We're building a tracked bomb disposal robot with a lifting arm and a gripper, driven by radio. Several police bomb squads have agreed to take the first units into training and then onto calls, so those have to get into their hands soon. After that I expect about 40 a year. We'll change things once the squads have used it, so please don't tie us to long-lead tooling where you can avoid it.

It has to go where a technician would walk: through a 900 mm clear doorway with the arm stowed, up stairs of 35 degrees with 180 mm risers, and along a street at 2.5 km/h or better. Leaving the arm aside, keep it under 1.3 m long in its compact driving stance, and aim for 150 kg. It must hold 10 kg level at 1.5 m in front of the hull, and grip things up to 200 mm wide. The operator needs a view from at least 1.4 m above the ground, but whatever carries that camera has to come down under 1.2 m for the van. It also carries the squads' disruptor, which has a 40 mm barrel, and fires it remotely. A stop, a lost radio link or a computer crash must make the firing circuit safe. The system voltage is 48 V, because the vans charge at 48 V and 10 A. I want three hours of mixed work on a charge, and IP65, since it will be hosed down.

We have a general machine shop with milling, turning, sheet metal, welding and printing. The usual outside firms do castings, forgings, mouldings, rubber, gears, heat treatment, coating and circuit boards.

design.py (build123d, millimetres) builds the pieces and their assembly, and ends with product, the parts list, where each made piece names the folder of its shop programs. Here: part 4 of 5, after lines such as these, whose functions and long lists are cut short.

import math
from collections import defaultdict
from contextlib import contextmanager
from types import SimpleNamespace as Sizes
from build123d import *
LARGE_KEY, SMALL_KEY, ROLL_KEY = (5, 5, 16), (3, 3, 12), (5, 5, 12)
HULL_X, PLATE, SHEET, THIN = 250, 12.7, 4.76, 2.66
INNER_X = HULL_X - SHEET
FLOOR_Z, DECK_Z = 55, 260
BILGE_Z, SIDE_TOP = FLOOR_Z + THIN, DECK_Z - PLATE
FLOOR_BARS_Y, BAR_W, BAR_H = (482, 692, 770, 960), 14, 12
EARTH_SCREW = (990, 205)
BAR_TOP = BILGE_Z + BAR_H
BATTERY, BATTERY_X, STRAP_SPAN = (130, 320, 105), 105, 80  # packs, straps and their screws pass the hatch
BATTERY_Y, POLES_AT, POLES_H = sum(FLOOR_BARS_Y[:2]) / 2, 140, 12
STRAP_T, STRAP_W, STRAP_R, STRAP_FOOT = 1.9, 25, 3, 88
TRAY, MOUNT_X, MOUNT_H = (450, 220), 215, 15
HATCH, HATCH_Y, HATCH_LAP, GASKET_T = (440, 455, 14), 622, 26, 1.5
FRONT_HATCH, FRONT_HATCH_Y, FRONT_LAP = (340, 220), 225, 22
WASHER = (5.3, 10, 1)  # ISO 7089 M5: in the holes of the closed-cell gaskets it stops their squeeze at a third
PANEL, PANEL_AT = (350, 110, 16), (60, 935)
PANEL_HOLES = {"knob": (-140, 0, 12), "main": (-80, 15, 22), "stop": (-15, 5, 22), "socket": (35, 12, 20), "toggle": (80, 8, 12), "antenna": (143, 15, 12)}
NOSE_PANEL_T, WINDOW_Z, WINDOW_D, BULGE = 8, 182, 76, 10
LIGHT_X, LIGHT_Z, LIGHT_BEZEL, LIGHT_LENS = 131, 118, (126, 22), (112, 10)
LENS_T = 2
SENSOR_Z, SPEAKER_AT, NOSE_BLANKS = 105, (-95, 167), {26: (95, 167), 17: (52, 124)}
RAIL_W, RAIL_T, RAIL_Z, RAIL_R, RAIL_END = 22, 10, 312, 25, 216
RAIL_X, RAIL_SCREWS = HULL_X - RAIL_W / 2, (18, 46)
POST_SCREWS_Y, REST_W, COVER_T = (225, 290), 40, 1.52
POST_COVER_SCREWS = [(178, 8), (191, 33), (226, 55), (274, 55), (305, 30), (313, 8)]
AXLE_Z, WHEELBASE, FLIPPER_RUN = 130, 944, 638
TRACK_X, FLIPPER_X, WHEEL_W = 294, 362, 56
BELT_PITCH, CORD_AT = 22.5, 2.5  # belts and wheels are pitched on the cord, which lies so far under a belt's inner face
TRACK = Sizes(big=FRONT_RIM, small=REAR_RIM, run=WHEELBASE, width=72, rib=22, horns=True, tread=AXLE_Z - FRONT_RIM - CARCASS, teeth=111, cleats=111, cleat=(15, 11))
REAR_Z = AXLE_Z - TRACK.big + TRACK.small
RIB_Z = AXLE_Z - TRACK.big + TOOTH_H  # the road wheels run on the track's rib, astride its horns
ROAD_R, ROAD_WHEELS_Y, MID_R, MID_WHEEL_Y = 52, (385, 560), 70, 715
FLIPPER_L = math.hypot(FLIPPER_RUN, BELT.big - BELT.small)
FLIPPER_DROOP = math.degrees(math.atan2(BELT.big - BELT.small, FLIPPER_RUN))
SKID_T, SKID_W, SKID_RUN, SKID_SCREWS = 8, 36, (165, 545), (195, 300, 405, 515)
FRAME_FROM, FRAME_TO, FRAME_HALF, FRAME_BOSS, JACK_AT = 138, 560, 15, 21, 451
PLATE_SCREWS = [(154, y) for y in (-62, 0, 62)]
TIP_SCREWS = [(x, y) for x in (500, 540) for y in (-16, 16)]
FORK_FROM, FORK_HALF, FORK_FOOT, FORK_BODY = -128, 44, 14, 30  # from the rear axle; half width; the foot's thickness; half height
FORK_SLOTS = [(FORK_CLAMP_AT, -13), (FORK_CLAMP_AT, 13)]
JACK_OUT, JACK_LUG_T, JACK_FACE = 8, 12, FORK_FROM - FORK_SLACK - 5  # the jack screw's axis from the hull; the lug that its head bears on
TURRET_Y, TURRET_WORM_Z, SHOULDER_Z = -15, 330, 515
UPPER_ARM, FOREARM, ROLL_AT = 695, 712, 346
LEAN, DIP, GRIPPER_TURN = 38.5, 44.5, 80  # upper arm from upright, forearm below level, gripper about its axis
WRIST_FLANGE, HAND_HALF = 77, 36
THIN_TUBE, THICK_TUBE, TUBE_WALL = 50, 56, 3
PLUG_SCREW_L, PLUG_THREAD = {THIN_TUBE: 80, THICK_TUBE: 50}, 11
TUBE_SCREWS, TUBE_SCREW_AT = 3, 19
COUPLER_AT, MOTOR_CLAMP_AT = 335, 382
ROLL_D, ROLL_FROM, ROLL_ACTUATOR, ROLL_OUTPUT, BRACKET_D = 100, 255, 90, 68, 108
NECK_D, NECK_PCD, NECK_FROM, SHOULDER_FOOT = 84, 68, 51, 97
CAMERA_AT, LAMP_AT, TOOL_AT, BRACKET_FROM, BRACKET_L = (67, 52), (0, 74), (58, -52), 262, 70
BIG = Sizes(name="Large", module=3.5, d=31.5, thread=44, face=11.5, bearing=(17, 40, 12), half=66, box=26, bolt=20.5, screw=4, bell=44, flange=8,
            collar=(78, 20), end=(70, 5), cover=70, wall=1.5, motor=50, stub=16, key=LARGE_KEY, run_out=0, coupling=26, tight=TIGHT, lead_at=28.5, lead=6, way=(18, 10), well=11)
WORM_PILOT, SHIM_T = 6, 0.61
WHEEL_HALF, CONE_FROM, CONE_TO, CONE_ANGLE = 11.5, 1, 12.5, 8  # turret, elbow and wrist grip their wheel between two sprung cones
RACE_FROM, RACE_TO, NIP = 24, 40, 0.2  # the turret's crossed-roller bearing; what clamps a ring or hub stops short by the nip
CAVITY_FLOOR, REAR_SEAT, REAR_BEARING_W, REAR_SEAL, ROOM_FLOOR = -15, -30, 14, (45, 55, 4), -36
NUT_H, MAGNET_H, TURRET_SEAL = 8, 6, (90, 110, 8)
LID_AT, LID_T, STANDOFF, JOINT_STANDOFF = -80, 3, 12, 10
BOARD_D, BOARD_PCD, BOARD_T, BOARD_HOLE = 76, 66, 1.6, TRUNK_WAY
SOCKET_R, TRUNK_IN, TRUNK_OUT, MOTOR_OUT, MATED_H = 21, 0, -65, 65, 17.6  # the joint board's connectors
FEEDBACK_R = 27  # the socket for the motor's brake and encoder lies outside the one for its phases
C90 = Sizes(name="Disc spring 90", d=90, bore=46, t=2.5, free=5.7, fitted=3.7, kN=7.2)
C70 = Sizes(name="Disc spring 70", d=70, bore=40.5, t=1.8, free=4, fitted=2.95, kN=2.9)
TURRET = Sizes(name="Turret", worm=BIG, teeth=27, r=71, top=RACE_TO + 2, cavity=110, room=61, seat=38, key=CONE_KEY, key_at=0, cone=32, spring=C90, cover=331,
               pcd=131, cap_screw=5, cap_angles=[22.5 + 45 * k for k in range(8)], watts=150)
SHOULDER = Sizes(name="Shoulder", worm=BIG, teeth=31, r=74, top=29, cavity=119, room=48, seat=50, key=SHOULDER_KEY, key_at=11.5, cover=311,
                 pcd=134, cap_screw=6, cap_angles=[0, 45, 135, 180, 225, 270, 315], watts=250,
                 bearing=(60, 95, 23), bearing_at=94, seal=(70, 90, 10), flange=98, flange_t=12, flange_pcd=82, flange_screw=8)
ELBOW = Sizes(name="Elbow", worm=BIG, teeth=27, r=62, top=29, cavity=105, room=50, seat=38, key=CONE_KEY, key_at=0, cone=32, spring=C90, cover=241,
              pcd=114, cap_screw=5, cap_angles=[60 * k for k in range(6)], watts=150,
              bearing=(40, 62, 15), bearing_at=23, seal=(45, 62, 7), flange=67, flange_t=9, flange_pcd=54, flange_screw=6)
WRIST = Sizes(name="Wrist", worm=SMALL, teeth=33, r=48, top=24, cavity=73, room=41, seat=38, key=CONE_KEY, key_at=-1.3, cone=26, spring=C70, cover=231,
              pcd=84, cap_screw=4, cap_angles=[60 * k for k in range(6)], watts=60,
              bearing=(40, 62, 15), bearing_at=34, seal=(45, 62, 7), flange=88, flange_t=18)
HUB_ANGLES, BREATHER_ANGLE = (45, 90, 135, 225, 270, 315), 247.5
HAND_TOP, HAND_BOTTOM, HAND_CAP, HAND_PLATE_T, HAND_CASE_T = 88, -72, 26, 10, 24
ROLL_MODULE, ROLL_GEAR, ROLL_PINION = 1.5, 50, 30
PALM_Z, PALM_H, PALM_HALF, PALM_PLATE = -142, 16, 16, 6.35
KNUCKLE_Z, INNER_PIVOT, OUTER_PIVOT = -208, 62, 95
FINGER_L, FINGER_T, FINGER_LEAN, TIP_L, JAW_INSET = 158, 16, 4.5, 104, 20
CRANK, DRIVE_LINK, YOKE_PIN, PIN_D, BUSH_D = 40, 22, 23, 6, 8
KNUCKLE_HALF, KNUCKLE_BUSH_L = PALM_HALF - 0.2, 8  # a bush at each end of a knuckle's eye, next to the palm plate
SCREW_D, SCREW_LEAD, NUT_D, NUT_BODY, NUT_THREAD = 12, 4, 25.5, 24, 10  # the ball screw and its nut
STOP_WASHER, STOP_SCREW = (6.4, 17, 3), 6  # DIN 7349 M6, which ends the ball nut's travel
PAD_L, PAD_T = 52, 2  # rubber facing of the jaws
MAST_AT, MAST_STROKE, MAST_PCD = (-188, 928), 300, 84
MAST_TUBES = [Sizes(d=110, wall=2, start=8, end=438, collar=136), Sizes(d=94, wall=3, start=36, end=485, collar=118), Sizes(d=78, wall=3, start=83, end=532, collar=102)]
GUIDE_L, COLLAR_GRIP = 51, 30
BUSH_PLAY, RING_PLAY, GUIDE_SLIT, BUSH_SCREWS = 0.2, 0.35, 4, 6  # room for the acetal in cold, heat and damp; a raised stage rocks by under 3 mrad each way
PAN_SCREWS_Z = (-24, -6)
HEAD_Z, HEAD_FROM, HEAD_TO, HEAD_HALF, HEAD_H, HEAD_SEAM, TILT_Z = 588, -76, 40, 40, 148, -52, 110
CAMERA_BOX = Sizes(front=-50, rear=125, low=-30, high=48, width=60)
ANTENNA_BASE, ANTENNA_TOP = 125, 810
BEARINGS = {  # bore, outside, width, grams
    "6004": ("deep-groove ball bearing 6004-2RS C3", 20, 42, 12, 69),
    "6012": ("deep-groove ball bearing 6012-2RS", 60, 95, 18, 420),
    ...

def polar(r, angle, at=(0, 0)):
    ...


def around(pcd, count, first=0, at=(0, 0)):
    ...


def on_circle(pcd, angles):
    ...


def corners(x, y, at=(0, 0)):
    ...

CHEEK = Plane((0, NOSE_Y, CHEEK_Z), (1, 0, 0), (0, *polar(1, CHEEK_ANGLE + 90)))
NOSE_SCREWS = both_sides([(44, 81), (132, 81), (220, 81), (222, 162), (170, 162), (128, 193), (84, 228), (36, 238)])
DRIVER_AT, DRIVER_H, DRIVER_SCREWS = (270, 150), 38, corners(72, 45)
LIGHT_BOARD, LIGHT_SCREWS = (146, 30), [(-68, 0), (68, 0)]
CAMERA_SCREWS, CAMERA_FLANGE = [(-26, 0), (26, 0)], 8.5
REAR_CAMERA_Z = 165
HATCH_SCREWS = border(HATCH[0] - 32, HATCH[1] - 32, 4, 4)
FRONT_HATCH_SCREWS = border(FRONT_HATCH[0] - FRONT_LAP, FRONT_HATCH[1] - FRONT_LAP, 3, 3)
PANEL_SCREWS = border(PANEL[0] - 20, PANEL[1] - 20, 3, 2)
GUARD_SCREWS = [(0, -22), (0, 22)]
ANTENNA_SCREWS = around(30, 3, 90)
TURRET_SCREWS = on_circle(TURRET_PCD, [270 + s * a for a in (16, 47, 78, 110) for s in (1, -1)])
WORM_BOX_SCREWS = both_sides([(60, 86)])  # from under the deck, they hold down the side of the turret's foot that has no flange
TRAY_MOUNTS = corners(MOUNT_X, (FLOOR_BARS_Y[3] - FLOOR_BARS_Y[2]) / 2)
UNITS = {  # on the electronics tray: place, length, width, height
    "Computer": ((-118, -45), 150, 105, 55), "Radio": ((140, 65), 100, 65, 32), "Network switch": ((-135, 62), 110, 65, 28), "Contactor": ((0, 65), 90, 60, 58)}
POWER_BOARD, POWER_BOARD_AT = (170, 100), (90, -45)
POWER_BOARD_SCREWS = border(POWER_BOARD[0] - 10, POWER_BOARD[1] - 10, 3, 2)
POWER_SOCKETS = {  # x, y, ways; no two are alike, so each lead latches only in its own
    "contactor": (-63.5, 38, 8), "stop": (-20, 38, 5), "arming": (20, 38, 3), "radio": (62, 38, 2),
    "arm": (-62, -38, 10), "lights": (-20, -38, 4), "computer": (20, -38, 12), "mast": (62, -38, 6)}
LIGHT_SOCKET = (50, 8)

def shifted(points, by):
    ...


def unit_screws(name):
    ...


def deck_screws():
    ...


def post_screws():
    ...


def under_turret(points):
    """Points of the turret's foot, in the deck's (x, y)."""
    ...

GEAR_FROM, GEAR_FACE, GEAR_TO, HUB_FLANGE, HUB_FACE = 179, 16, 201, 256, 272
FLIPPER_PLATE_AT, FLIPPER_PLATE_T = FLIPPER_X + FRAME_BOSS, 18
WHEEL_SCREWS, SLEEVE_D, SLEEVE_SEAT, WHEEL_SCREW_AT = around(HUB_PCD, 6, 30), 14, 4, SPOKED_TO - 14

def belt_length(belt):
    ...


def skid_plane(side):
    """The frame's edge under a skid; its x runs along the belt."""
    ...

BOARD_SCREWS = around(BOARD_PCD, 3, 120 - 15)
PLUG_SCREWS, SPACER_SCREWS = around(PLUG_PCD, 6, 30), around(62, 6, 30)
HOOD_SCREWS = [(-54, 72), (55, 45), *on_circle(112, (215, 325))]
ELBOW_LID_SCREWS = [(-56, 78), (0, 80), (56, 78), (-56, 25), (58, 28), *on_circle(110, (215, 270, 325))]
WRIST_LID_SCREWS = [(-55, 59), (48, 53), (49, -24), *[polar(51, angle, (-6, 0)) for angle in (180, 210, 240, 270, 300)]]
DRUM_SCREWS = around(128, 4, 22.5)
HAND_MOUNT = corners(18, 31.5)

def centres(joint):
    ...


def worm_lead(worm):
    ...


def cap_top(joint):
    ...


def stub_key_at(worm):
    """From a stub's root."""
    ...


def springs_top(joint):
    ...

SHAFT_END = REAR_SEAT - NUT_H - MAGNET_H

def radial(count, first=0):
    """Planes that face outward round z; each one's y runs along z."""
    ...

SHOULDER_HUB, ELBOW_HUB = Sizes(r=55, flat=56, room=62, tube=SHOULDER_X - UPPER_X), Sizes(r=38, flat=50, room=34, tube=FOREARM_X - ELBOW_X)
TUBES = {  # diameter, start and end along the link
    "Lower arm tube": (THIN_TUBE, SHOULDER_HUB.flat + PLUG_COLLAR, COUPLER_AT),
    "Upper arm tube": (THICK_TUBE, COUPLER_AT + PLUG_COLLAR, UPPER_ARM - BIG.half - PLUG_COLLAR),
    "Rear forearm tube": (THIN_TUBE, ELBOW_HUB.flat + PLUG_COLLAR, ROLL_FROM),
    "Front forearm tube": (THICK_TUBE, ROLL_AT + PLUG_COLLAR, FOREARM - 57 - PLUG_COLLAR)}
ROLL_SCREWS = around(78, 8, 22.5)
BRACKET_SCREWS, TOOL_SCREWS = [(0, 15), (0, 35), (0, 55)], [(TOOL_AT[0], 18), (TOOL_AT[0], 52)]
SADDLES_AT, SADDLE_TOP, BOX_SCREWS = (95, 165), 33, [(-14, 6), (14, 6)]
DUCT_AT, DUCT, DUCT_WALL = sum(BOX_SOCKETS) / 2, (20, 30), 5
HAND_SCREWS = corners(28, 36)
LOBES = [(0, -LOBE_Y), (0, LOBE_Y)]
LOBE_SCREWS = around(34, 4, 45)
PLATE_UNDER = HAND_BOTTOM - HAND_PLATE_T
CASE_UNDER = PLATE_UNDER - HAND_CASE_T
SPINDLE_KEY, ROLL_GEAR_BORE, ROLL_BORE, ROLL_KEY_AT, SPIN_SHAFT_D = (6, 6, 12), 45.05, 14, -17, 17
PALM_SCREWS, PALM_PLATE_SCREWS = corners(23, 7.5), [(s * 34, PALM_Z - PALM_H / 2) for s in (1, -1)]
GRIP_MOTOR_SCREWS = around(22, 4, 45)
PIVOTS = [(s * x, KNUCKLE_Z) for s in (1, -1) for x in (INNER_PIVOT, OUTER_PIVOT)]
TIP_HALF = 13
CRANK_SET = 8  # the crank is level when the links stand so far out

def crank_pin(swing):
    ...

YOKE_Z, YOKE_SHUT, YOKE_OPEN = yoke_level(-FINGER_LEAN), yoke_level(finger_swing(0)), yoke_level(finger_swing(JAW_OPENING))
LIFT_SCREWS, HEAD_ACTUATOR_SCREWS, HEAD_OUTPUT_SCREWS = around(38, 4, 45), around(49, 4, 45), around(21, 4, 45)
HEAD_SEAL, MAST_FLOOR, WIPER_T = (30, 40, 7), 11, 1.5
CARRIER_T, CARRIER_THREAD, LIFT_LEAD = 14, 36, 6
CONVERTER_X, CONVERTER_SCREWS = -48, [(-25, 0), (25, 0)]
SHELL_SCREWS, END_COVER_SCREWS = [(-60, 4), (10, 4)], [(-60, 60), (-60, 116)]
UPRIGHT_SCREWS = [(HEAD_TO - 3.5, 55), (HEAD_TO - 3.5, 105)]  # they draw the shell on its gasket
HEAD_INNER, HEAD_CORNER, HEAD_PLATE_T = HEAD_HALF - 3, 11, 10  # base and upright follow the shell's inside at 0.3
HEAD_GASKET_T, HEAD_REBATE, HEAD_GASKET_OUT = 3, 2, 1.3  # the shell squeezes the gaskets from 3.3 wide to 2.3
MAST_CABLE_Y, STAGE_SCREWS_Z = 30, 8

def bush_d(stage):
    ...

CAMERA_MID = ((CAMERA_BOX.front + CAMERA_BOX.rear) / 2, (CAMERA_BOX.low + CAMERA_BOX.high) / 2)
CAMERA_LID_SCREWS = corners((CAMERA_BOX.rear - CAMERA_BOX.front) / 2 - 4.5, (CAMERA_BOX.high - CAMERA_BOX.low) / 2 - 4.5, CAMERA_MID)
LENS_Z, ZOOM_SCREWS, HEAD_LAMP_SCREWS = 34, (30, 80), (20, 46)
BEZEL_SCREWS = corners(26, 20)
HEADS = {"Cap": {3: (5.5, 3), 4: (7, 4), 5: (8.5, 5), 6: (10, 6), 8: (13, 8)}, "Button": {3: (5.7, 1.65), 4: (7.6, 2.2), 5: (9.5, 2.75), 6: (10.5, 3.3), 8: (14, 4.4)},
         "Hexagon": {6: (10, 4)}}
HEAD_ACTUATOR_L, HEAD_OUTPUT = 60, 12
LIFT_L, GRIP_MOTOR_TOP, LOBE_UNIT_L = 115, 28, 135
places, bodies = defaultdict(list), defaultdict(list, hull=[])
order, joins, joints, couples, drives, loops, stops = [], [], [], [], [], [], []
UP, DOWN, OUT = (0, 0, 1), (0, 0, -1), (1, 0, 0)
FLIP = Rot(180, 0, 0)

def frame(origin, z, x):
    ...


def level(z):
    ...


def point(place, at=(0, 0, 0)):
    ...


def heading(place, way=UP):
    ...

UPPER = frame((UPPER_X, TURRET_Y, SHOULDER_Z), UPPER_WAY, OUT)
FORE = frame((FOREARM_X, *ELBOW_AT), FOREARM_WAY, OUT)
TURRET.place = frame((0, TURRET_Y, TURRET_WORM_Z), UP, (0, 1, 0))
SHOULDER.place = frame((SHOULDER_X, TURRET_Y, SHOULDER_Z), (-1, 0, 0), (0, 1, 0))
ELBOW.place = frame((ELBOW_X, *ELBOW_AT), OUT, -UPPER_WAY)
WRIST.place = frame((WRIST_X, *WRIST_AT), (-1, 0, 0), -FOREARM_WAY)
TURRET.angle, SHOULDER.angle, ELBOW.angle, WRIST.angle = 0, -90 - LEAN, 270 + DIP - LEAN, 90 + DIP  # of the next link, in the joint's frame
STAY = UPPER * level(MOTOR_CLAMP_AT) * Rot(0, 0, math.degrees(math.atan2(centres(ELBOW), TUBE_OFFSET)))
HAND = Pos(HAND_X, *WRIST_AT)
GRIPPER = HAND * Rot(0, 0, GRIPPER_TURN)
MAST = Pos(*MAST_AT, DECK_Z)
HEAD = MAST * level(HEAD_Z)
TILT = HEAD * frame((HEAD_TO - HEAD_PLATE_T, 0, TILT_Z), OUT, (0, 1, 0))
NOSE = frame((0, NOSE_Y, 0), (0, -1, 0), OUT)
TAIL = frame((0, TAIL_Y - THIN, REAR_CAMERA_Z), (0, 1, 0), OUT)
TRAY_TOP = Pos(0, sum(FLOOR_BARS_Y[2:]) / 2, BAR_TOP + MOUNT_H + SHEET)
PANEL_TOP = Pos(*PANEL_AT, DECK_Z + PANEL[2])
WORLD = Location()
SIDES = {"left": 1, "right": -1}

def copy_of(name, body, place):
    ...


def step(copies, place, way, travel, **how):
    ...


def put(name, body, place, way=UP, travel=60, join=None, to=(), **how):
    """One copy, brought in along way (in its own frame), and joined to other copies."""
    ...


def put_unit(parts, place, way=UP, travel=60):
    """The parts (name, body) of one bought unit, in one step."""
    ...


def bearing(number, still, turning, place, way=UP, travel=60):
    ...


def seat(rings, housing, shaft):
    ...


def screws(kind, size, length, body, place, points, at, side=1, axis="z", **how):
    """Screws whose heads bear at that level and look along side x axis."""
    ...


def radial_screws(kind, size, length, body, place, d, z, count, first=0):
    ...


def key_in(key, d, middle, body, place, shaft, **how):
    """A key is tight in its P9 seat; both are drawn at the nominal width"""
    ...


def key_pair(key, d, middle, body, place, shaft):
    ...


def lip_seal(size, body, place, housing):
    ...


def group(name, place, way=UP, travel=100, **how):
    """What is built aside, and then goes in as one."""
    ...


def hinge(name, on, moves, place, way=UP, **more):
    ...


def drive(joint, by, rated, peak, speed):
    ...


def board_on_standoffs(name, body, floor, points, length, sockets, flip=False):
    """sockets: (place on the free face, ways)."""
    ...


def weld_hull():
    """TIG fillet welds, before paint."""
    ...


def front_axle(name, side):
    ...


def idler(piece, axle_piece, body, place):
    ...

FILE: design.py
def running_gear(name, side):
    at = lambda y, z, x=TRACK_X: frame((side * x, y, z), (side, 0, 0), (0, 1, 0))
    axle, wheel, flipper, tip = at(0, AXLE_Z, 0), f"{name} wheel", f"{name} flipper", f"{name} tip wheel"
    rear, in_mesh = at(WHEELBASE, REAR_Z), math.degrees(-WHEELBASE % (belt_length(TRACK) / TRACK.teeth) / (TRACK.small + CORD_AT))
    with group(f"{name} tensioner", rear):
        put("Tension fork", "hull", rear)
        with group(f"{name} rear wheel", rear, OUT, 120):
            idlers = {f"{name} rear wheel": idler("Rear wheel", "Rear axle", f"{name} rear wheel", rear * Rot(0, 0, side * in_mesh))}
        screws("Cap", 8, 80, "hull", rear, [(0, 0)], FORK_HALF - 7)
        screws("Hexagon", 6, 40, "hull", rear, [(0, JACK_OUT - FORK_HALF)], JACK_FACE + HEADS["Hexagon"][6][1], -1, "x")  # a spanner reaches it between the track's runs
    put("Fork clamp", "hull", rear * level(FORK_FOOT - FORK_HALF), travel=90)
    screws("Cap", 8, 40, "hull", rear, FORK_SLOTS, FORK_FOOT + SHEET - FORK_HALF)
    rollers = [("Road wheel", y, ROAD_R) for y in ROAD_WHEELS_Y] + [("Mid wheel", MID_WHEEL_Y, MID_R)]
    for k, (piece, y, r) in enumerate(rollers, 1):
        with group(f"{name} road wheel {k}", at(y, RIB_Z + r)):
            idlers[f"{name} road wheel {k}"] = idler(piece, "Stub axle", f"{name} road wheel {k}", at(y, RIB_Z + r))
        screws("Cap", 8, 100, "hull", at(y, RIB_Z + r), [(0, 0)], WHEEL_W / 2 + 3)
    drive_wheel = put("Drive wheel", wheel, axle, travel=120)
    track = put("Track", "hull", frame((side * TRACK_X, 0, AXLE_Z), OUT, (0, 1, 0)), in_place="wound")  # endless: laid round the drive wheel, then over the rear wheel with the fork right forward
    step([copy_of("Wheel sleeve", wheel, axle * Pos(x, y, HUB_FACE - SLEEVE_SEAT)) for x, y in WHEEL_SCREWS], axle, UP, 100)
    spoked = put("Spoked wheel", wheel, axle)
    screws("Cap", 8, 110, wheel, axle, WHEEL_SCREWS, WHEEL_SCREW_AT)
    arm = at(0, AXLE_Z, FLIPPER_X) * Rot(0, 0, -side * FLIPPER_DROOP)
    end = arm * Pos(FLIPPER_L, 0)
    with group(flipper, arm):
        put("Flipper frame", flipper, arm)
        for edge in (1, -1):
            put("Skid", flipper, arm * Location(skid_plane(edge)))
            screws("Button", 5, 12, flipper, arm, [(x, 0) for x in SKID_SCREWS], 4, axis=skid_plane(edge))
        with group(f"{name} flipper tip", arm):
            tip_arm = put("Tip arm", flipper, arm)
            rings = bearing("6004", flipper, tip, end * level(-6), DOWN, 20)
            tip_disc = put("Tip disc", tip, end * FLIP)
            seat(rings, tip_arm, put("Tip axle", tip, end, DOWN))
            put("Tip disc", tip, end)
            put("Tip cap", tip, end * level(17))
            screws("Button", 8, 20, tip, end, [(0, 0)], 22)
        put("Tip clamp", flipper, arm)
        screws("Button", 6, 35, flipper, arm, TIP_SCREWS, 20)
        screws("Cap", 6, 30, flipper, arm, [(0, 0)], 474 - 30, -1, "x")
        put("Flipper plate", flipper, arm * level(FRAME_BOSS))
        screws("Button", 8, 35, flipper, arm, PLATE_SCREWS[::2], FRAME_BOSS + FLIPPER_PLATE_T)
        put("End washer", flipper, arm * Pos(*PLATE_SCREWS[1], FRAME_BOSS + FLIPPER_PLATE_T))
        screws("Button", 8, 35, flipper, arm, PLATE_SCREWS[1:2], FRAME_BOSS + FLIPPER_PLATE_T + 3)
    put("Hub washer", flipper, arm * level(FRAME_BOSS + FLIPPER_PLATE_T))
    screws("Button", 8, 16, flipper, arm, [(0, 0)], FRAME_BOSS + FLIPPER_PLATE_T + 3)
    belt = put("Flipper belt", flipper, frame((side * FLIPPER_X, 0, AXLE_Z), OUT, (0, 1, 0)), in_place="wound")  # endless, rolled on with the tip slack
    hinge(tip, flipper, tip, Pos(end.position), OUT)
    couples.extend({"follows": joint, "drive": f"{name} track", "between": [copy, drive_wheel], "belt": track} for joint, copy in idlers.items())
    couples.append({"follows": tip, "drive": f"{name} track", "between": [tip_disc, spoked], "belt": belt})  # it also turns as the flipper swings


def hull_electrics():
    for side in SIDES.values():
        wall = frame((side * INNER_X, *DRIVER_AT), (-side, 0, 0), (0, 1, 0))
        put("Drive controller", "hull", wall, travel=30)
        screws("Button", 5, 12, "hull", wall, DRIVER_SCREWS, -SHEET, -1)
        screws("Cap", 6, 12, "hull", WORLD, [EARTH_SCREW], side * HULL_X, side, "x")
        put("Nut M6", "hull", frame((side * INNER_X, *EARTH_SCREW), (-side, 0, 0), UP), path=[[-side * 30, 0, 0], [0, -30, 0], [0, 0, 100]])
    put("Rear camera", "hull", TAIL, path=[[0, -50, 0], [0, 0, 120]])
    screws("Button", 5, 10, "hull", TAIL, CAMERA_SCREWS, THIN)
    for x, y in TRAY_MOUNTS:
        put("Rubber mount", "hull", TRAY_TOP * Pos(x, y, -SHEET - MOUNT_H), travel=20)
    with group("electronics", TRAY_TOP, travel=200):
        put("Electronics tray", "hull", TRAY_TOP * level(-SHEET))
        for name, unit in UNITS.items():
            put(name, "hull", TRAY_TOP * Pos(*unit[0]))
            screws("Cap", 4, 8, "hull", TRAY_TOP * Pos(*unit[0]), unit_screws(name), 3)
        board_on_standoffs("Power board", "hull", TRAY_TOP * Pos(*POWER_BOARD_AT), POWER_BOARD_SCREWS, STANDOFF, [(Pos(x, y), ways) for x, y, ways in POWER_SOCKETS.values()])
    screws("Cap", 6, 12, "hull", TRAY_TOP, TRAY_MOUNTS, 0)
    with group("nose", NOSE):
        panel = put("Nose panel", "hull", NOSE)
        window = NOSE * Pos(0, WINDOW_Z)
        put("Front camera", "hull", window, DOWN)
        screws("Cap", 3, 12, "hull", window, CAMERA_SCREWS, -CAMERA_FLANGE, -1)
        put("Nose window", "hull", window * level(4), join="glue", to=panel)
        put("Window bezel", "hull", window * level(4), join="glue", to=panel)
        put("Speaker", "hull", NOSE * Pos(*SPEAKER_AT, NOSE_PANEL_T - 3), DOWN, join="glue", to=panel)
        put("Range sensor", "hull", NOSE * Pos(0, SENSOR_Z, NOSE_PANEL_T + BULGE))
        for side in SIDES.values():
            light = NOSE * Pos(side * LIGHT_X, LIGHT_Z)
            lens = put("Light lens", "hull", light * level(NOSE_PANEL_T - 3), join="glue", to=panel)
            put("Light bezel", "hull", light * level(NOSE_PANEL_T - 3 + LENS_T), join="glue", to=lens)
            board_on_standoffs("Light board", "hull", light * FLIP, LIGHT_SCREWS, 7, [(Pos(LIGHT_SOCKET[0], -LIGHT_SOCKET[1]), 4)], flip=True)
    screws("Button", 5, 16, "hull", NOSE, NOSE_SCREWS, NOSE_PANEL_T)


def close_deck():
    with group("deck", WORLD):
        put("Deck", "hull", level(SIDE_TOP))
        for side in SIDES.values():
            put("Rail post" if side > 0 else "Right rail post", "hull", Pos(side * RAIL_X, 0, DECK_Z))
            put("Post cover", "hull", frame((HULL_X - COVER_T if side > 0 else -HULL_X, 0, DECK_Z), OUT, (0, 1, 0)), (0, 0, side), 20)
            screws("Button", 4, 8, "hull", level(DECK_Z), POST_COVER_SCREWS, side * HULL_X, side, "x")
            put("Arm rest", "hull", Pos(side * (HULL_X - RAIL_W - REST_W / 2), 0, DECK_Z))
        screws("Flush", 6, 25, "hull", WORLD, post_screws(), SIDE_TOP, -1)
        with group("turret", TURRET.place):
            joint_output(TURRET, "hull", "turret", "Turret ring", "Elbow")
        screws("Cap", 8, 25, "hull", TURRET.place, TURRET_SCREWS, DECK_Z - TURRET_WORM_Z + 13)
        screws("Flush", 6, 25, "hull", WORLD, under_turret(WORM_BOX_SCREWS), SIDE_TOP, -1)
    screws("Button", 6, 25, "hull", WORLD, deck_screws(), DECK_Z)
    for side in SIDES.values():
        put("Rail", "hull", Pos(side * RAIL_X, 0))
        screws("Button", 6, 20, "hull", WORLD, [(side * RAIL_X, v) for v in RAIL_SCREWS], RAIL_T, axis=CHEEK)
        screws("Button", 6, 20, "hull", WORLD, [(side * RAIL_X, RAIL_END - 11)], RAIL_Z + RAIL_T)
    hole = lambda key: PANEL_TOP * Pos(*PANEL_HOLES[key][:2])
    with group("switch panel", WORLD):
        put("Switch panel", "hull", PANEL_TOP * level(-PANEL[2]))
        put("Switch guard", "hull", hole("toggle"))
        screws("Button", 4, 10, "hull", hole("toggle"), GUARD_SCREWS, 4)
        for key, name in (("knob", "Satellite antenna"), ("main", "Main switch"), ("stop", "Stop button"), ("socket", "Charge socket"), ("toggle", "Arming switch")):
            put(name, "hull", hole(key))
            put(f"Panel nut M{PANEL_HOLES[key][2]}", "hull", hole(key) * level(-6), DOWN)
        put("Antenna base", "hull", hole("antenna"))
        screws("Cap", 4, 12, "hull", hole("antenna"), ANTENNA_SCREWS, 5)
    screws("Cap", 5, 20, "hull", PANEL_TOP, PANEL_SCREWS, -6)
    put("Whip antenna", "hull", hole("antenna") * level(ANTENNA_BASE))
    for side in SIDES.values():
        put("Battery", "hull", Pos(side * BATTERY_X, BATTERY_Y, BAR_TOP), travel=200)
        for y in FLOOR_BARS_Y[:2]:
            put("Battery strap", "hull", Pos(side * BATTERY_X, y, BAR_TOP), travel=200)
            screws("Cap", 6, 12, "hull", Pos(side * BATTERY_X, y, BAR_TOP), [(-STRAP_SPAN, 0), (STRAP_SPAN, 0)], STRAP_T)
    hatch, front = Pos(0, HATCH_Y, DECK_Z), Pos(0, FRONT_HATCH_Y, DECK_Z)
    for gasket, place, points in (("Hatch gasket", hatch, HATCH_SCREWS), ("Front gasket", front, FRONT_HATCH_SCREWS)):
        put(gasket, "hull", place)
        step([copy_of("Washer M5", "hull", place * Pos(x, y)) for x, y in points], place, UP, 5)
    put("Battery hatch", "hull", hatch * level(WASHER[2]))
    screws("Cap", 5, 20, "hull", hatch, HATCH_SCREWS, WASHER[2] + HATCH[2] - 5)
    put("Front hatch", "hull", front * level(WASHER[2]))
    screws("Button", 5, 12, "hull", front, FRONT_HATCH_SCREWS, WASHER[2] + THIN)


def output_of(joint):
    return joint.place * Rot(0, 0, joint.angle)


def worm_line(joint):
    return joint.place * frame((0, centres(joint), 0), OUT, (0, -1, 0))


def keyed_wheel(joint, body, shaft, size):
    out = output_of(joint)
    key_pair(joint.key, joint.seat, joint.key_at, body, out, shaft)
    return put(f"{size} wheel", body, out, DOWN, 100, "press", shaft)


def slipping_wheel(joint, body, shaft, size):
    """The torque limiter goes on with its springs free."""
    out, spring = output_of(joint), joint.spring
    if spring is C90:
        key_pair(joint.key, joint.seat, joint.key_at, body, out, shaft)
    put(spring.name, body, out * level(springs_top(joint)) * FLIP, UP, 100)
    put(spring.name, body, out * level(CONE_TO), DOWN, 100)
    if spring is C70:
        key_pair(joint.key, joint.seat, joint.key_at, body, out, shaft)
    put(f"{size} cone", body, out, DOWN, 100)
    wheel = put(f"{size} wheel", body, out, DOWN, 100)
    put(f"{size} cone", body, out * FLIP, UP, 100)
    return wheel


def joint_output(joint, still, turning, cap_name, size):
    """Housing, bearings, seals, output shaft with its wheel, encoder magnet and board."""
    place, out, name = joint.place, output_of(joint), joint.name
    housing = put(f"{name} housing", still, place)
    rear = bearing("32907", still, turning, place * level(REAR_SEAT), travel=80)
    if joint is not TURRET:
        put(f"{name} shim", still, place * level(joint.top))
    with group(f"{name.lower()} output", place):
        shaft = put(f"{name} shaft", turning, out)
        with group(f"{name.lower()} cap", place, DOWN, 190):
            cap = put(cap_name, still, place)
            if joint is TURRET:
                lip_seal(TURRET_SEAL, still, place * level(joint.top), cap)
            else:
                number = next(n for n, b in BEARINGS.items() if b[1:4] == joint.bearing)
                seat(bearing(number, still, turning, place * level(joint.bearing_at), DOWN, 110), cap, shaft)
                lip_seal(joint.seal, still, place * level(cap_top(joint) - joint.seal[2]), cap)
        if joint is TURRET:
            seat(bearing("8016", still, turning, place * level(RACE_FROM), DOWN, 100), housing, shaft)
        put(f"{name} spacer", turning, out, DOWN, 150)
        if joint is TURRET:
            screws("Flush", 5, 16, turning, out, SPACER_SCREWS, springs_top(joint), -1)
        joint.wheel = (keyed_wheel if joint is SHOULDER else slipping_wheel)(joint, turning, shaft, size)
        put("Wheel washer", turning, out, DOWN)
    put("Locknut M32", turning, out * level(REAR_SEAT), DOWN)  # clamps the keyed wheel, or draws the springs down until the washer meets its step
    length, bears = {"Turret": (14, 6), "Shoulder": (16, 8), "Elbow": (14, 6), "Wrist": (30, 24)}[name]
    screws("Cap", joint.cap_screw, length, still, place, on_circle(joint.pcd, joint.cap_angles), joint.top + bears)
    seat(rear, housing, shaft)
    lip_seal(REAR_SEAL, still, place * level(ROOM_FLOOR + REAR_SEAL[2]) * FLIP, housing)
    put("Encoder magnet", turning, out * level(SHAFT_END), DOWN, join="glue", to=shaft)
    trunk = [(Rot(0, 0, -angle - 90) * Pos(0, SOCKET_R), 10) for angle in (TRUNK_IN, TRUNK_OUT)]
    motor = [(Rot(0, 0, 90 - MOTOR_OUT) * Pos(0, -r), ways) for r, ways in ((SOCKET_R, 3), (FEEDBACK_R, 7))]
    board_on_standoffs("Joint board", still, place * level(ROOM_FLOOR) * FLIP, [(x, -y) for x, y in BOARD_SCREWS], JOINT_STANDOFF, trunk + motor)


def joint_input(joint, still, turning, span, rated, peak, speed):
    """The worm is screwed in past the wheel; then its sealed bearings, the coupling, the gearmotor and its cover.
    At 6.3 degrees of lead the stage passes half the torque; the motor's brake holds it. The cones limit the peak; at the shoulder the driver's current does."""
    worm, line, name = joint.worm, worm_line(joint), joint.name.lower()
    body, spin = f"{name} worm", line * Rot(0, 0, (joint.angle - 90) * joint.teeth % 360)
    shaft = put(f"{worm.name} worm", body, spin, travel=2 * worm.half, lead=worm_lead(worm), at=point(line))
    number, outer = next(n for n, b in BEARINGS.items() if b[1:4] == worm.bearing), worm.half - WORM_PILOT
    for end in (line, line * FLIP):
        seat(bearing(number, still, body, end * level(outer - worm.bearing[2]), travel=45), f"{joint.name} housing-1", shaft)
    put(f"{worm.name} worm shim", still, line * FLIP * level(worm.half), travel=20)
    put(f"{worm.name} worm cap", still, line * FLIP * level(worm.half), travel=20)
    screws("Button", worm.screw, 12 if worm is BIG else 10, still, line * FLIP, corners(worm.bolt, worm.bolt), worm.half + 4)
    key_pair(worm.key, worm.stub, worm.half + 1 + stub_key_at(worm), body, spin, shaft)
    put(f"{worm.name} motor bell", still, line * level(worm.half))
    put(f"{worm.name} coupling", body, spin * level(worm.half + 1.1))
    face = level(worm.half + worm.bell)
    with group(f"{name} motor", line, travel=40):
        motor = [copy_of(f"Gearmotor {joint.watts} W", still, line * face), copy_of(f"Gearmotor {joint.watts} W shaft", body, spin * face)]
        step(motor, line, UP, 40)
        key_pair(worm.key, worm.stub, -4 - stub_key_at(worm), body, spin * face, motor[1])
    screws("Cap", worm.screw, 60 if worm is BIG else 45, still, line * face, corners(worm.bolt, worm.bolt), worm.flange)
    cover = line * level(worm.half + worm.collar[1])
    put(f"{joint.name} motor cover", still, cover, travel=290)
    if joint is ELBOW:
        put("Motor stay", still, STAY, DOWN, 40)
    put(f"{worm.name} cover end", still, cover * level(joint.cover), travel=20)
    for z in (10, joint.cover - 6):
        radial_screws("Button", 4, 10, still, cover, worm.cover, z, 2)
    hinge(name, still, turning, joint.place, range=span)
    hinge(body, still, body, line)
    couples.append({"follows": body, "drive": name, "ratio": joint.teeth, "between": [shaft, joint.wheel]})
    drive(name, motor, rated, peak, speed)


def arm_hub(joint, body):
    out, under = output_of(joint), cap_top(joint) + 1
    put("Dowel 5x16", body, out * Pos(-joint.flange_pcd / 2, 0, under + joint.flange_t - 8), travel=20, join="press", to=f"{joint.name} shaft-1")
    put(f"{joint.name} hub", body, out)
    screws("Cap", joint.flange_screw, 40, body, out, on_circle(joint.flange_pcd, HUB_ANGLES), under + 40)


def plug(name, body, place):
    copy = put(name, body, place, travel=20)
    length = PLUG_SCREW_L[THIN_TUBE if name == "Thin plug" else THICK_TUBE]
    screws("Cap", 6, length, body, place, PLUG_SCREWS, length - PLUG_THREAD)
    return copy


def fix_tube(name, body, link, spigot, far=True):
    """A tube's end is bonded on its spigot with retaining compound, and screwed."""
    d, start, end = TUBES[name]
    joins.append([f"{name}-1", spigot, "glue"])
    radial_screws("Button", 6, 12, body, link, d, end - TUBE_SCREW_AT if far else start + TUBE_SCREW_AT, TUBE_SCREWS)


def link_tube(name, body, link, spigot):
    put(name, body, link * level(TUBES[name][1]), travel=80)
    fix_tube(name, body, link, spigot, far=False)

def build_arm():
    joint_input(TURRET, "hull", "turret", [-205, 205], 245, 400, 12)
    with group("shoulder", TURRET.place):
        joint_output(SHOULDER, "turret", "upper arm", "Shoulder cap", "Shoulder")
        put("Shoulder drum", "turret", SHOULDER.place, travel=120)
        screws("Button", 4, 10, "turret", SHOULDER.place, DRUM_SCREWS, SHOULDER.top + 12)
        joint_input(SHOULDER, "turret", "upper arm", [LEAN - 105, LEAN + 90], 535, 670, 8.7)
        put("Turret neck", "turret", TURRET.place, DOWN)
        screws("Cap", 6, 40, "turret", TURRET.place, around(NECK_PCD, 8, 22.5), NECK_FROM + 9.5, -1)
    radial_screws("Cap", 8, 25, "turret", TURRET.place, 70, 66, 4)
    put("Hood gasket", "turret", SHOULDER.place * frame((0, SHOULDER_FOOT - 13, 0), (0, -1, 0), OUT), travel=10, join="glue", to="Shoulder housing-1")
    put("Shoulder hood", "turret", SHOULDER.place, DOWN, 80)
    screws("Cap", 4, 12, "turret", SHOULDER.place, HOOD_SCREWS, -52, -1)

    arm_hub(SHOULDER, "upper arm")
    put("Breather", "upper arm", output_of(SHOULDER) * Location(radial(1, BREATHER_ANGLE)[0]) * Pos(0, SHOULDER_HUB.tube, SHOULDER_HUB.r), travel=15)
    link_tube("Lower arm tube", "upper arm", UPPER, plug("Thin plug", "upper arm", UPPER * level(SHOULDER_HUB.flat)))
    coupler = put("Arm coupler", "upper arm", UPPER * level(COUPLER_AT), travel=80)
    fix_tube("Lower arm tube", "upper arm", UPPER, coupler)
    link_tube("Upper arm tube", "upper arm", UPPER, coupler)
    with group("elbow", UPPER, travel=280):
        joint_output(ELBOW, "upper arm", "forearm", "Elbow cap", "Elbow")
        spigot = plug("Thick plug", "upper arm", UPPER * level(UPPER_ARM - BIG.half) * FLIP)
        bent = 90 + DIP - LEAN
        joint_input(ELBOW, "upper arm", "forearm", [-130 - bent, 140 - bent], 245, 400, 12)
        put("Elbow lid", "upper arm", ELBOW.place, DOWN)
        screws("Button", 4, 10, "upper arm", ELBOW.place, ELBOW_LID_SCREWS, LID_AT - LID_T, -1)
    fix_tube("Upper arm tube", "upper arm", UPPER, spigot)
    screws("Set", 5, 6, "upper arm", STAY, [(0, 8)], -THICK_TUBE / 2 - 6, -1, "x")

    arm_hub(ELBOW, "forearm")
    link_tube("Rear forearm tube", "forearm", FORE, plug("Thin plug", "forearm", FORE * level(ELBOW_HUB.flat)))
    for z in SADDLES_AT:
        put("Box saddle", "forearm", FORE * level(z), travel=180)
        screws("Set", 5, 6, "forearm", FORE * level(z), [(0, 6)], -THIN_TUBE / 2 - 6, -1, "y")
    roll = FORE * level(ROLL_FROM)
    with group("forearm roll", roll):
        spigot = put("Roll housing", "forearm", roll)
        drive("forearm roll", put_unit([("Roll actuator", "forearm"), ("Roll output", "wrist link")], roll * level(8), travel=100), 64, 120, 20)
        screws("Cap", 5, 16, "forearm", roll, ROLL_SCREWS, 0, -1)
    hinge("forearm roll", "forearm", "wrist link", FORE * level(ROLL_AT), range=[-150, 150])
    fix_tube("Rear forearm tube", "forearm", FORE, spigot)
    over_slot = FORE * frame((0, 0, DUCT_AT), (0, 1, 0), OUT)
    duct = put("Plug duct", "forearm", over_slot, travel=20, join="glue", to="Rear forearm tube-1")
    put("Duct gasket", "forearm", over_slot * level(SADDLE_TOP - 1), travel=10, join="glue", to=duct)
    put("Firing box", "forearm", FORE, (0, 1, 0))
    screws("Cap", 4, 8, "forearm", FORE, [p for z in SADDLES_AT for p in shifted(BOX_SCREWS, (0, z))], SADDLE_TOP + 3, axis="y")
    bracket = FORE * level(BRACKET_FROM)
    put("Tool bracket", "forearm", bracket, travel=100)
    screws("Button", 4, 8, "forearm", bracket, BRACKET_SCREWS, -BRACKET_D / 2, -1, "x")
    screws("Set", 6, 10, "forearm", bracket, TOOL_SCREWS, TOOL_AT[1] - 30, -1, "y")
    for name, (x, y), d in (("Arm lamp", LAMP_AT, 30), ("Arm camera", CAMERA_AT, 54)):
        put(name, "forearm", bracket * Pos(x, y), travel=160)
        screws("Set", 5, 6, "forearm", bracket, [(x, 35)], y + d / 2 + 6, axis="y")
    put("Range finder", "forearm", bracket * Pos(*LAMP_AT), join="clamp", to="Arm lamp-1", path=[heading(FORE, (0, 0, -49)), heading(FORE, (0, 80, 0))])

    front = FORE * Rot(0, 0, 180)  # no screw looks at the wrist's motor
    link_tube("Front forearm tube", "wrist link", front, plug("Thick plug", "wrist link", front * level(ROLL_AT)))
    with group("wrist", FORE):
        joint_output(WRIST, "wrist link", "hand", "Wrist cap", "Wrist")
        spigot = plug("Thick plug", "wrist link", front * level(FOREARM - 57) * FLIP)
        joint_input(WRIST, "wrist link", "hand", [-30 - DIP, 185 - DIP], 90, 130, 7.5)
        put("Wrist lid", "wrist link", WRIST.place, DOWN)
        screws("Button", 4, 10, "wrist link", WRIST.place, WRIST_LID_SCREWS, LID_AT - LID_T, -1)
    fix_tube("Front forearm tube", "wrist link", front, spigot)
    with group("hand", HAND, (-1, 0, 0)):
        build_hand()
        build_gripper()
    screws("Cap", 6, 80, "hand", HAND, [(y, z) for z, y in HAND_MOUNT], 6 - HAND_HALF, -1, "x")


def build_hand():
    spindle = put("Roll spindle", "gripper", GRIPPER)
    case = put("Hand gear case", "hand", HAND)
    seat(bearing("6809", "hand", "gripper", HAND * level(CASE_UNDER + 2)), case, spindle)
    key_in(SPINDLE_KEY, 45, PLATE_UNDER - 7.5, "gripper", GRIPPER, spindle, path=[heading(GRIPPER, (8, 0, 0)), [0, 0, 40]])
    gear = put("Roll gear", "gripper", GRIPPER * level(PLATE_UNDER - 15))
    front, rear = (HAND * Pos(*lobe, HAND_BOTTOM) for lobe in LOBES)
    spin = front * Rot(0, 0, 90 + 180 / ROLL_PINION - (GRIPPER_TURN + 90) * ROLL_GEAR / ROLL_PINION)
    with group("hand plate", HAND, travel=50):
        plate = put("Hand plate", "hand", HAND)
        seat(bearing("6809", "hand", "gripper", HAND * level(PLATE_UNDER), DOWN), plate, spindle)
        motor = [copy_of("Spin motor", "hand", front), copy_of("Spin motor shaft", "roll pinion", spin)]
        step(motor, front, UP, 40)
        put("Hand driver", "hand", rear)
        screws("Cap", 4, 12, "hand", HAND, [p for lobe in LOBES for p in shifted(LOBE_SCREWS, lobe)], PLATE_UNDER + 5, -1)
        key_pair(ROLL_KEY, ROLL_BORE, ROLL_KEY_AT, "roll pinion", spin, motor[1])
        pinion = put("Roll pinion", "roll pinion", spin * level(-25), DOWN, join="glue", to=motor[1])  # the keys drive it, retaining compound keeps it on
    put("Locknut M42", "gripper", GRIPPER * level(PLATE_UNDER + 7) * FLIP, DOWN)
    grip_motor = put_unit([("Grip motor", "gripper"), ("Grip motor shaft", "grip screw")], GRIPPER * level(-106), travel=70)
    screws("Cap", 3, 10, "gripper", GRIPPER, GRIP_MOTOR_SCREWS, -110, -1)
    carrier = put("Slip ring carrier", "gripper", GRIPPER * level(GRIP_MOTOR_TOP), join="glue", to=grip_motor[0])
    put("Hand body", "hand", HAND, travel=160)
    screws("Cap", 5, 40, "hand", HAND, HAND_SCREWS, CASE_UNDER + 5, -1)
    roof = HAND * level(HAND_TOP + HAND_CAP - 5)
    with group("hand cap", HAND):
        put("Hand cap", "hand", HAND)
        _, rotor = put_unit([("Slip ring", "hand"), ("Slip ring rotor", "gripper")], roof, DOWN)
        joins.append([rotor, carrier, "glue"])
        screws("Button", 3, 10, "hand", roof, [(-14, 0), (14, 0)], 5)
    screws("Cap", 5, 30, "hand", roof, HAND_SCREWS, -1)
    hinge("gripper roll", "hand", "gripper", HAND * level(PLATE_UNDER))
    hinge("roll pinion", "hand", "roll pinion", front)
    couples.append({"follows": "roll pinion", "drive": "gripper roll", "ratio": -ROLL_GEAR / ROLL_PINION, "between": [pinion, gear]})
    drive("gripper roll", motor, 25, 36, 28)
    drive("grip", grip_motor, 3200, 4500, 4)


def pinned(name, half, body, place):
    put(name, body, place)
    put("E clip", body, place * level(-half - 0.95), (-1, 0, 0), 12, "snap", bodies[body][-1])


def bushed(name, body, place, eyes):
    link = put(name, body, place)
    for eye in eyes:
        put("Bush", body, place * eye * level(-FINGER_T / 2), join="press", to=link)
    return link


def finger_link(name, body, place, eyes=()):
    link = bushed(name, body, place, [Pos(0, -FINGER_L), *eyes])
    for end in (place, place * FLIP):
        put("Knuckle bush", body, end * level(KNUCKLE_HALF - KNUCKLE_BUSH_L), join="press", to=link)


def build_gripper():
    yoke = GRIPPER * level(YOKE_Z)
    with group("palm", GRIPPER, DOWN):
        screw, nut = copy_of("Ball screw", "grip screw", GRIPPER), copy_of("Ball nut", "yoke", yoke)
        step([screw, nut], GRIPPER, UP, 10)
        put("Palm block", "gripper", GRIPPER)
        seat(bearing("3201", "gripper", "grip screw", GRIPPER * level(PALM_Z)), "Roll spindle-1", screw)
        put("Locknut M10", "grip screw", GRIPPER * level(PALM_Z + 15.9) * FLIP, DOWN)
    screws("Cap", 5, 20, "gripper", GRIPPER, PALM_SCREWS, PALM_Z - 11, -1)
    with group("yoke", yoke, DOWN):
        bushed("Yoke", "yoke", yoke, [Pos(s * YOKE_PIN, 0) * Rot(90, 0, 0) for s in (1, -1)])
    screw_end = GRIPPER * level(YOKE_OPEN - NUT_THREAD) * FLIP
    washer = put("Stop washer", "grip screw", screw_end)
    screws("Button", STOP_SCREW, 12, "grip screw", screw_end, [(0, 0)], STOP_WASHER[2])
    joints.append({"name": "grip", "type": "slide", "on": "gripper", "moves": "yoke", "at": point(yoke), "axis": DOWN, "range": [YOKE_Z - YOKE_SHUT, YOKE_Z - YOKE_OPEN]})
    hinge("grip screw", "gripper", "grip screw", GRIPPER * level(PALM_Z))
    couples.append({"follows": "grip screw", "drive": "grip", "ratio": 360 / SCREW_LEAD, "between": [screw, nut], "unit": True})
    flats = {"first": GRIPPER * Location(Plane.XZ), "second": GRIPPER * Rot(0, 0, 180) * Location(Plane.XZ)}
    crank, lean = crank_pin(-FINGER_LEAN), Rot(0, 0, -FINGER_LEAN)
    for name, flat in flats.items():
        inner, outer, tip, rod = (f"{name} {part}" for part in ("inner link", "outer link", "fingertip", "drive link"))
        knuckles = [flat * Pos(x, KNUCKLE_Z) * lean for x in (INNER_PIVOT, OUTER_PIVOT)]
        ends = [knuckle * Pos(0, -FINGER_L) * Rot(0, 0, FINGER_LEAN) for knuckle in knuckles]
        with group(inner, flat, OUT):
            finger_link("Inner link", inner, knuckles[0], [Pos(*polar(CRANK, 180 - CRANK_SET))])
        link = flat * Pos(YOKE_PIN, YOKE_Z) * Rot(0, 0, math.degrees(math.atan2(crank[1] - YOKE_Z, crank[0] - YOKE_PIN)))
        for z, way in ((TIP_HALF - SHEET, UP), (-TIP_HALF, DOWN)):
            put("Drive link", rod, link * level(z), way)
        for x in (0, DRIVE_LINK):
            pinned("Finger pin", TIP_HALF, rod, link * Pos(x, 0) * Rot(0, 0, -90))
        with group(outer, flat, OUT):
            finger_link("Outer link", outer, knuckles[1])
        jaw = put("Fingertip", tip, ends[0], (0, -1, 0))
        put("Jaw pad", tip, ends[0] * frame((PAD_T - JAW_INSET, 1 + PAD_L / 2 - TIP_L, 0), (-1, 0, 0), (0, 1, 0)), travel=10, join="glue", to=jaw)
        for end in ends:
            pinned("Finger pin", TIP_HALF, tip, end * Rot(0, 0, 90))
        hinge(inner, "gripper", inner, knuckles[0])
        hinge(outer, "gripper", outer, knuckles[1])
        hinge(tip, inner, tip, ends[0])
        hinge(rod, "yoke", rod, link)
        loops.append({"between": [rod, inner], "at": point(link, (DRIVE_LINK, 0, 0)), "axis": heading(flat)})
        loops.append({"between": [tip, outer], "at": point(ends[1]), "axis": heading(flat)})
    for flat in flats.values():
        put("Palm plate", "gripper", flat * level(PALM_HALF))
        screws("Button", 5, 16, "gripper", flat, PALM_PLATE_SCREWS, PALM_HALF + PALM_PLATE)
    for pivot in PIVOTS:
        pinned("Palm pin", PALM_HALF + PALM_PLATE, "gripper", flats["first"] * Pos(*pivot) * Rot(0, 0, 90))
    stops.append({"joint": "grip", "at": YOKE_Z - YOKE_SHUT, "between": ["Jaw pad-1", "Jaw pad-2"]})
    stops.append({"joint": "grip", "at": YOKE_Z - YOKE_OPEN, "between": [nut, washer]})


def build_mast():
    stages = ("hull", "mast middle", "mast top")
    with group("mast foot", MAST, travel=140):
        base = put("Mast foot", "hull", MAST)
        put("Mast grommet", "hull", MAST * Pos(0, MAST_CABLE_Y), travel=40, join="glue", to=base)
        lift = [put("Lift drive", "hull", MAST, DOWN, 420)]
        screws("Cap", 5, 20, "hull", MAST, LIFT_SCREWS, MAST_FLOOR)
    screws("Cap", 6, 25, "hull", MAST, around(MAST_PCD, 6), 14)
    put("Lower mast tube", "hull", MAST * level(MAST_TUBES[0].start), travel=420)
    radial_screws("Button", 6, 12, "hull", MAST, MAST_TUBES[0].d, 22, 3, 30)
    for k, (below, name, joint) in enumerate((("Lower", "Middle", "mast lift"), ("Middle", "Top", "mast top")), 1):
        tube, outer = MAST_TUBES[k], MAST_TUBES[k - 1]
        foot, rim = MAST * level(tube.start), MAST * level(outer.end)
        with group(stages[k], MAST, travel=450):
            put(f"{name} mast tube", stages[k], foot)
            ring = put(f"{name} guide ring", stages[k], foot, DOWN)
            with group(f"{name.lower()} carrier", foot, DOWN, 420):
                carrier = put(f"{name} carrier", stages[k], foot)
                put("Carrier grommet", stages[k], foot * Pos(0, MAST_CABLE_Y), travel=20, join="glue", to=carrier)
                lift += put_unit([(f"{name} lift stage", stages[k])] + [("Lift screw", "lift screw")] * (k == 1), foot)
            radial_screws("Cap", 4, 10, stages[k], foot, tube.d, STAGE_SCREWS_Z, 3, 30)
        bush = put(f"{below} guide bush", stages[k - 1], rim, travel=120)
        put(f"{below} wiper", stages[k - 1], rim * level(2), travel=100)
        collar = put(f"{below} collar", stages[k - 1], rim, travel=100)
        radial_screws("Set", 6, 12, stages[k - 1], rim, outer.d + 24, -COLLAR_GRIP / 2, 3, 30)
        radial_screws("Set", 6, 12, stages[k - 1], rim, bush_d(k - 1) + 24, -COLLAR_GRIP / 2, BUSH_SCREWS)
        screws("Set", 6, 20, stages[k - 1], rim, [(0, 7)], tube.d / 2 + 18.7, axis="y")
        joints.append({"name": joint, "type": "slide", "on": stages[k - 1], "moves": stages[k], "at": point(rim), "axis": UP, "range": [0, MAST_STROKE]})
        stops.append({"joint": joint, "at": 0, "between": ["Middle collar-1" if k == 1 else "Pan housing-1", collar]})
        stops.append({"joint": joint, "at": MAST_STROKE, "between": [ring, bush]})
    standing, middle, hollow, top = lift
    hinge("lift screw", "mast middle", "lift screw", MAST * level(MAST_TUBES[1].start))
    couples.append({"follows": "lift screw", "drive": "mast lift", "ratio": 360 / LIFT_LEAD, "between": [hollow, standing], "unit": True})
    couples.append({"follows": "mast top", "drive": "mast lift", "ratio": 1, "between": [top, hollow], "unit": True})
    drive("mast lift", [standing, middle], 400, 600, 20)
    rim, neck = MAST * level(MAST_TUBES[2].end), HEAD * level(-HEAD_OUTPUT)
    with group("pan", MAST):
        lip_seal(HEAD_SEAL, "mast top", neck * level(3), put("Pan housing", "mast top", rim))
        drive("pan", put_unit([("Head actuator", "mast top"), ("Head output", "head")], neck, DOWN, 100), 5, 10, 60)
        screws("Cap", 3, 10, "mast top", neck, HEAD_ACTUATOR_SCREWS, 4)
    for z in PAN_SCREWS_Z:
        radial_screws("Set", 6, 12, "mast top", rim, MAST_TUBES[2].d + 24, z, 6)
    with group("head bracket", HEAD):
        plate = put("Head base", "head", HEAD)
        put("Base gasket", "head", HEAD * level(HEAD_PLATE_T - HEAD_GASKET_T), travel=10, join="glue", to=plate)
        upright = put("Head upright", "head", TILT * Pos(0, -TILT_Z), (0, 1, 0))
        lip_seal(HEAD_SEAL, "head", TILT * level(3), upright)
        screws("Cap", 4, 12, "head", HEAD, [(HEAD_TO - 5, s * 26) for s in (1, -1)], 6, -1)
        put("Upright gasket", "head", TILT * Pos(0, -TILT_Z), (0, 1, 0), 150, "glue", upright)
    screws("Cap", 4, 16, "head", HEAD, HEAD_OUTPUT_SCREWS, 8)
    converter = HEAD * Pos(CONVERTER_X, 0, HEAD_PLATE_T) * Rot(0, 0, 90)
    put("Head converter", "head", converter)
    screws("Button", 3, 8, "head", converter, CONVERTER_SCREWS, 3)
    drive("tilt", put_unit([("Head actuator", "head"), ("Head output", "camera")], TILT, DOWN, 30), 5, 10, 40)
    screws("Cap", 3, 10, "head", TILT, HEAD_ACTUATOR_SCREWS, 4)
    put("Head shell", "head", HEAD, travel=170)
    for side in (1, -1):
        screws("Button", 3, 8, "head", HEAD, SHELL_SCREWS + UPRIGHT_SCREWS, side * HEAD_HALF, side, "y")
    box = TILT * level(HEAD_OUTPUT)
    housing = put("Camera box", "camera", box)
    screws("Cap", 4, 12, "camera", box, HEAD_OUTPUT_SCREWS, 4)
    put("Zoom camera", "camera", box)
    screws("Button", 3, 8, "camera", box, [(x, LENS_Z) for x in ZOOM_SCREWS], CAMERA_BOX.low, -1, "y")
    put("Camera window", "camera", box * frame((CAMERA_BOX.front + 2, CAMERA_MID[1], LENS_Z), (-1, 0, 0), UP), join="glue", to=housing)
    bezel = box * frame((CAMERA_BOX.front, CAMERA_MID[1], LENS_Z), (-1, 0, 0), (0, 1, 0))
    put("Camera bezel", "camera", bezel)
    screws("Button", 3, 8, "camera", bezel, BEZEL_SCREWS, COVER_T)
    put("Head lamp", "camera", box, (0, 1, 0))
    screws("Button", 3, 8, "camera", box, [(14, z) for z in HEAD_LAMP_SCREWS], CAMERA_BOX.high + 3, axis="y")
    put("Camera lid", "camera", box * level(CAMERA_BOX.width))
    screws("Button", 3, 8, "camera", box, CAMERA_LID_SCREWS, CAMERA_BOX.width + 3)
    hinge("pan", "mast top", "head", HEAD)
    hinge("tilt", "head", "camera", TILT, DOWN, range=[-30, 90])


def lay_out():
    weld_hull()
    axles = [front_axle(name, side) for name, side in SIDES.items()]
    for axle in axles * 2:
        next(axle, None)
    hull_electrics()
    for name, side in SIDES.items():
        running_gear(name, side)
    close_deck()
    build_arm()
    build_mast()


# ================================================================ harness
cables = []
TRUNK_D = 7  # loose ETFE cores in a sleeve, six of 0.75 mm2 and two pairs of 0.14; they twist in the hollow shafts and fan out to their plugs
HAND_LEAD_D = 6  # the trunk's last length, which has supply and bus only
CABLE_BEND = 3.3  # in diameters


def cable(d, *legs, finish="black rubber"):
    """Legs (body, frame, corners...) make one line; each corner is rounded."""
    line = [(body, Vector(point(place, at))) for body, place, *points in legs for at in points]
    ways = [(b - a).normalized() for (_, a), (_, b) in zip(line, line[1:])]
    marks = [(*line[0], ways[0])]
    for (body, at), before, after in zip(line[1:], ways, ways[1:]):
        reach = CABLE_BEND * d * math.tan(math.radians(before.get_angle(after)) / 2)
        marks += [(body, at - before * reach, before), (body, at + after * reach, after)]
    marks.append((*line[-1], ways[-1]))
    marks = [mark for mark, then in zip(marks, marks[1:]) if (mark[1] - then[1]).length > 0.5] + marks[-1:]
    cables.append({"d": d, "finish": finish, "through": [[body, [round(v, 3) for v in at], [round(v, 5) for v in way]] for body, at, way in marks]})


def hull_harness():
    def lead(d, *points, **look):
        cable(d, ("hull", WORLD, *points), **look)

    def riser(socket, z):
        x, y, top = point(TRAY_TOP * Pos(*POWER_BOARD_AT), (*POWER_SOCKETS[socket][:2], STANDOFF + BOARD_T + MATED_H))
        return (x, y, top), (x, y, z)

    def drop(hole, length, z):
        x, y, end = point(PANEL_TOP, (*PANEL_HOLES[hole][:2], -length))
        return (x, y, end), (x, y, z)

    def onto(unit, x, y, z):
        return (x, y, z), (x, y, TRAY_TOP.position.Z + UNITS[unit][3])

    wall, pole_y, pole_z, light_z = INNER_X - DRIVER_H, BATTERY_Y + POLES_AT, BAR_TOP + BATTERY[2] + POLES_H, LIGHT_Z + LIGHT_SOCKET[1]
    for s in SIDES.values():
        plus, minus = s * (BATTERY_X - 10), s * (BATTERY_X + 10)
        lead(7, (plus, pole_y, pole_z), (plus, pole_y, 230), (s * 4.5 - 20, 880, 234), (s * 4.5 - 20, 941, 234), finish="#b3261e plastic")  # battery to main switch
        lead(7, (minus, pole_y, pole_z), (minus, pole_y, 216), *onto("Contactor", s * 39, 915, 180))  # battery's return
        lead(10, (s * 14, 900, 135), (s * 14, 328, 135), (s * wall, 328, 135))  # contactor to drive controller
        lead(10, (s * wall, 247, AXLE_Z), (s * 97, 247, AXLE_Z))  # track motor
        lead(6, (s * wall, 223, 190), (s * 75, 223, 190), (s * 75, 70, 190), (s * 75, 38, 162.5))  # flipper actuator
        lead(3, (s * 26, 900, 124), (s * 26, 322, 124), (s * wall, 322, 121))  # the coil's line to the drive controller's safe torque off
    lead(7, drop("main", 48, 0)[0], onto("Contactor", -20, 950, 0)[1], finish="#b3261e plastic")
    lead(6, *riser("contactor", 142), (26.5, 900, 142))
    lead(6, *drop("socket", 28, 190), *onto("Contactor", 35, 947, 190))
    lead(4, *riser("stop", 150), *reversed(drop("stop", 45, 205)))
    lead(4, *riser("arming", 150), *reversed(drop("toggle", 28, 215)))
    lead(4, *riser("radio", 145), *onto("Radio", 156, 915, 145))
    lead(4, *riser("computer", 156), *onto("Computer", -55, 830, 162))
    lead(4, *riser("mast", 146), (-140, 880, 156), (-171.7, 911.7, 170))
    lead(4, *drop("antenna", 14 - ANTENNA_BASE, 190), *onto("Radio", 180, 945, 150))
    lead(3, *drop("knob", 20, 205), *onto("Computer", -115, 850, 172))
    lead(4, (-98, 872.5, 135), *onto("Network switch", -98, 915, 135))
    lead(4, (-100, 959.5, 105), (-100, 985, 105), (120, 985, 105), (120, 962.5, 105))  # network switch to radio
    lead(4, point(TAIL, (0, 0, -24)), (0, 985, REAR_CAMERA_Z), (-124, 985, 150), *onto("Network switch", -124, 945, 150))
    lead(4, (-43, 790, 110), (-22, 790, 110), (-22, 328, 110), (-wall, 328, 110))  # bus to the drive controllers
    lead(4, (-wall, 295, 185), (wall, 295, 185))
    lead(4, (0, -76, WINDOW_Z), (0, -50, WINDOW_Z), (-12, -10, 200), (-12, 330, 205), (-12, 400, 175), (-12, 735, 175), *onto("Computer", -55, 790, 170))  # front camera
    lead(3, (SPEAKER_AT[0], -93, SPEAKER_AT[1]), (SPEAKER_AT[0], -81, SPEAKER_AT[1]), (-17, -81, WINDOW_Z))
    lead(4, (0, -84, SENSOR_Z), (0, 740, SENSOR_Z), (-14, 775, 102), (-14, 815, 102), (-43, 815, 102))  # range sensor
    lead(4, *riser("lights", 150), (20, 735, 170), (20, 400, 170), (20, 330, 210), (20, -30, 200), (20, -76, 160), (20, -76, light_z + 2.1), (177.5, -76, light_z + 2.1))
    lead(4, (177.5, -76, light_z - 2.1), (-77.5, -76, light_z - 2.1))
    plug_top = (SOCKET_R, 0, ROOM_FLOOR - JOINT_STANDOFF - BOARD_T - MATED_H)
    cable(TRUNK_D, ("hull", WORLD, *riser("arm", 150), (0, 740, 155), (0, 400, 155), (0, 330, 225), (0, TURRET_Y + SOCKET_R, 225)), ("hull", TURRET.place, plug_top))
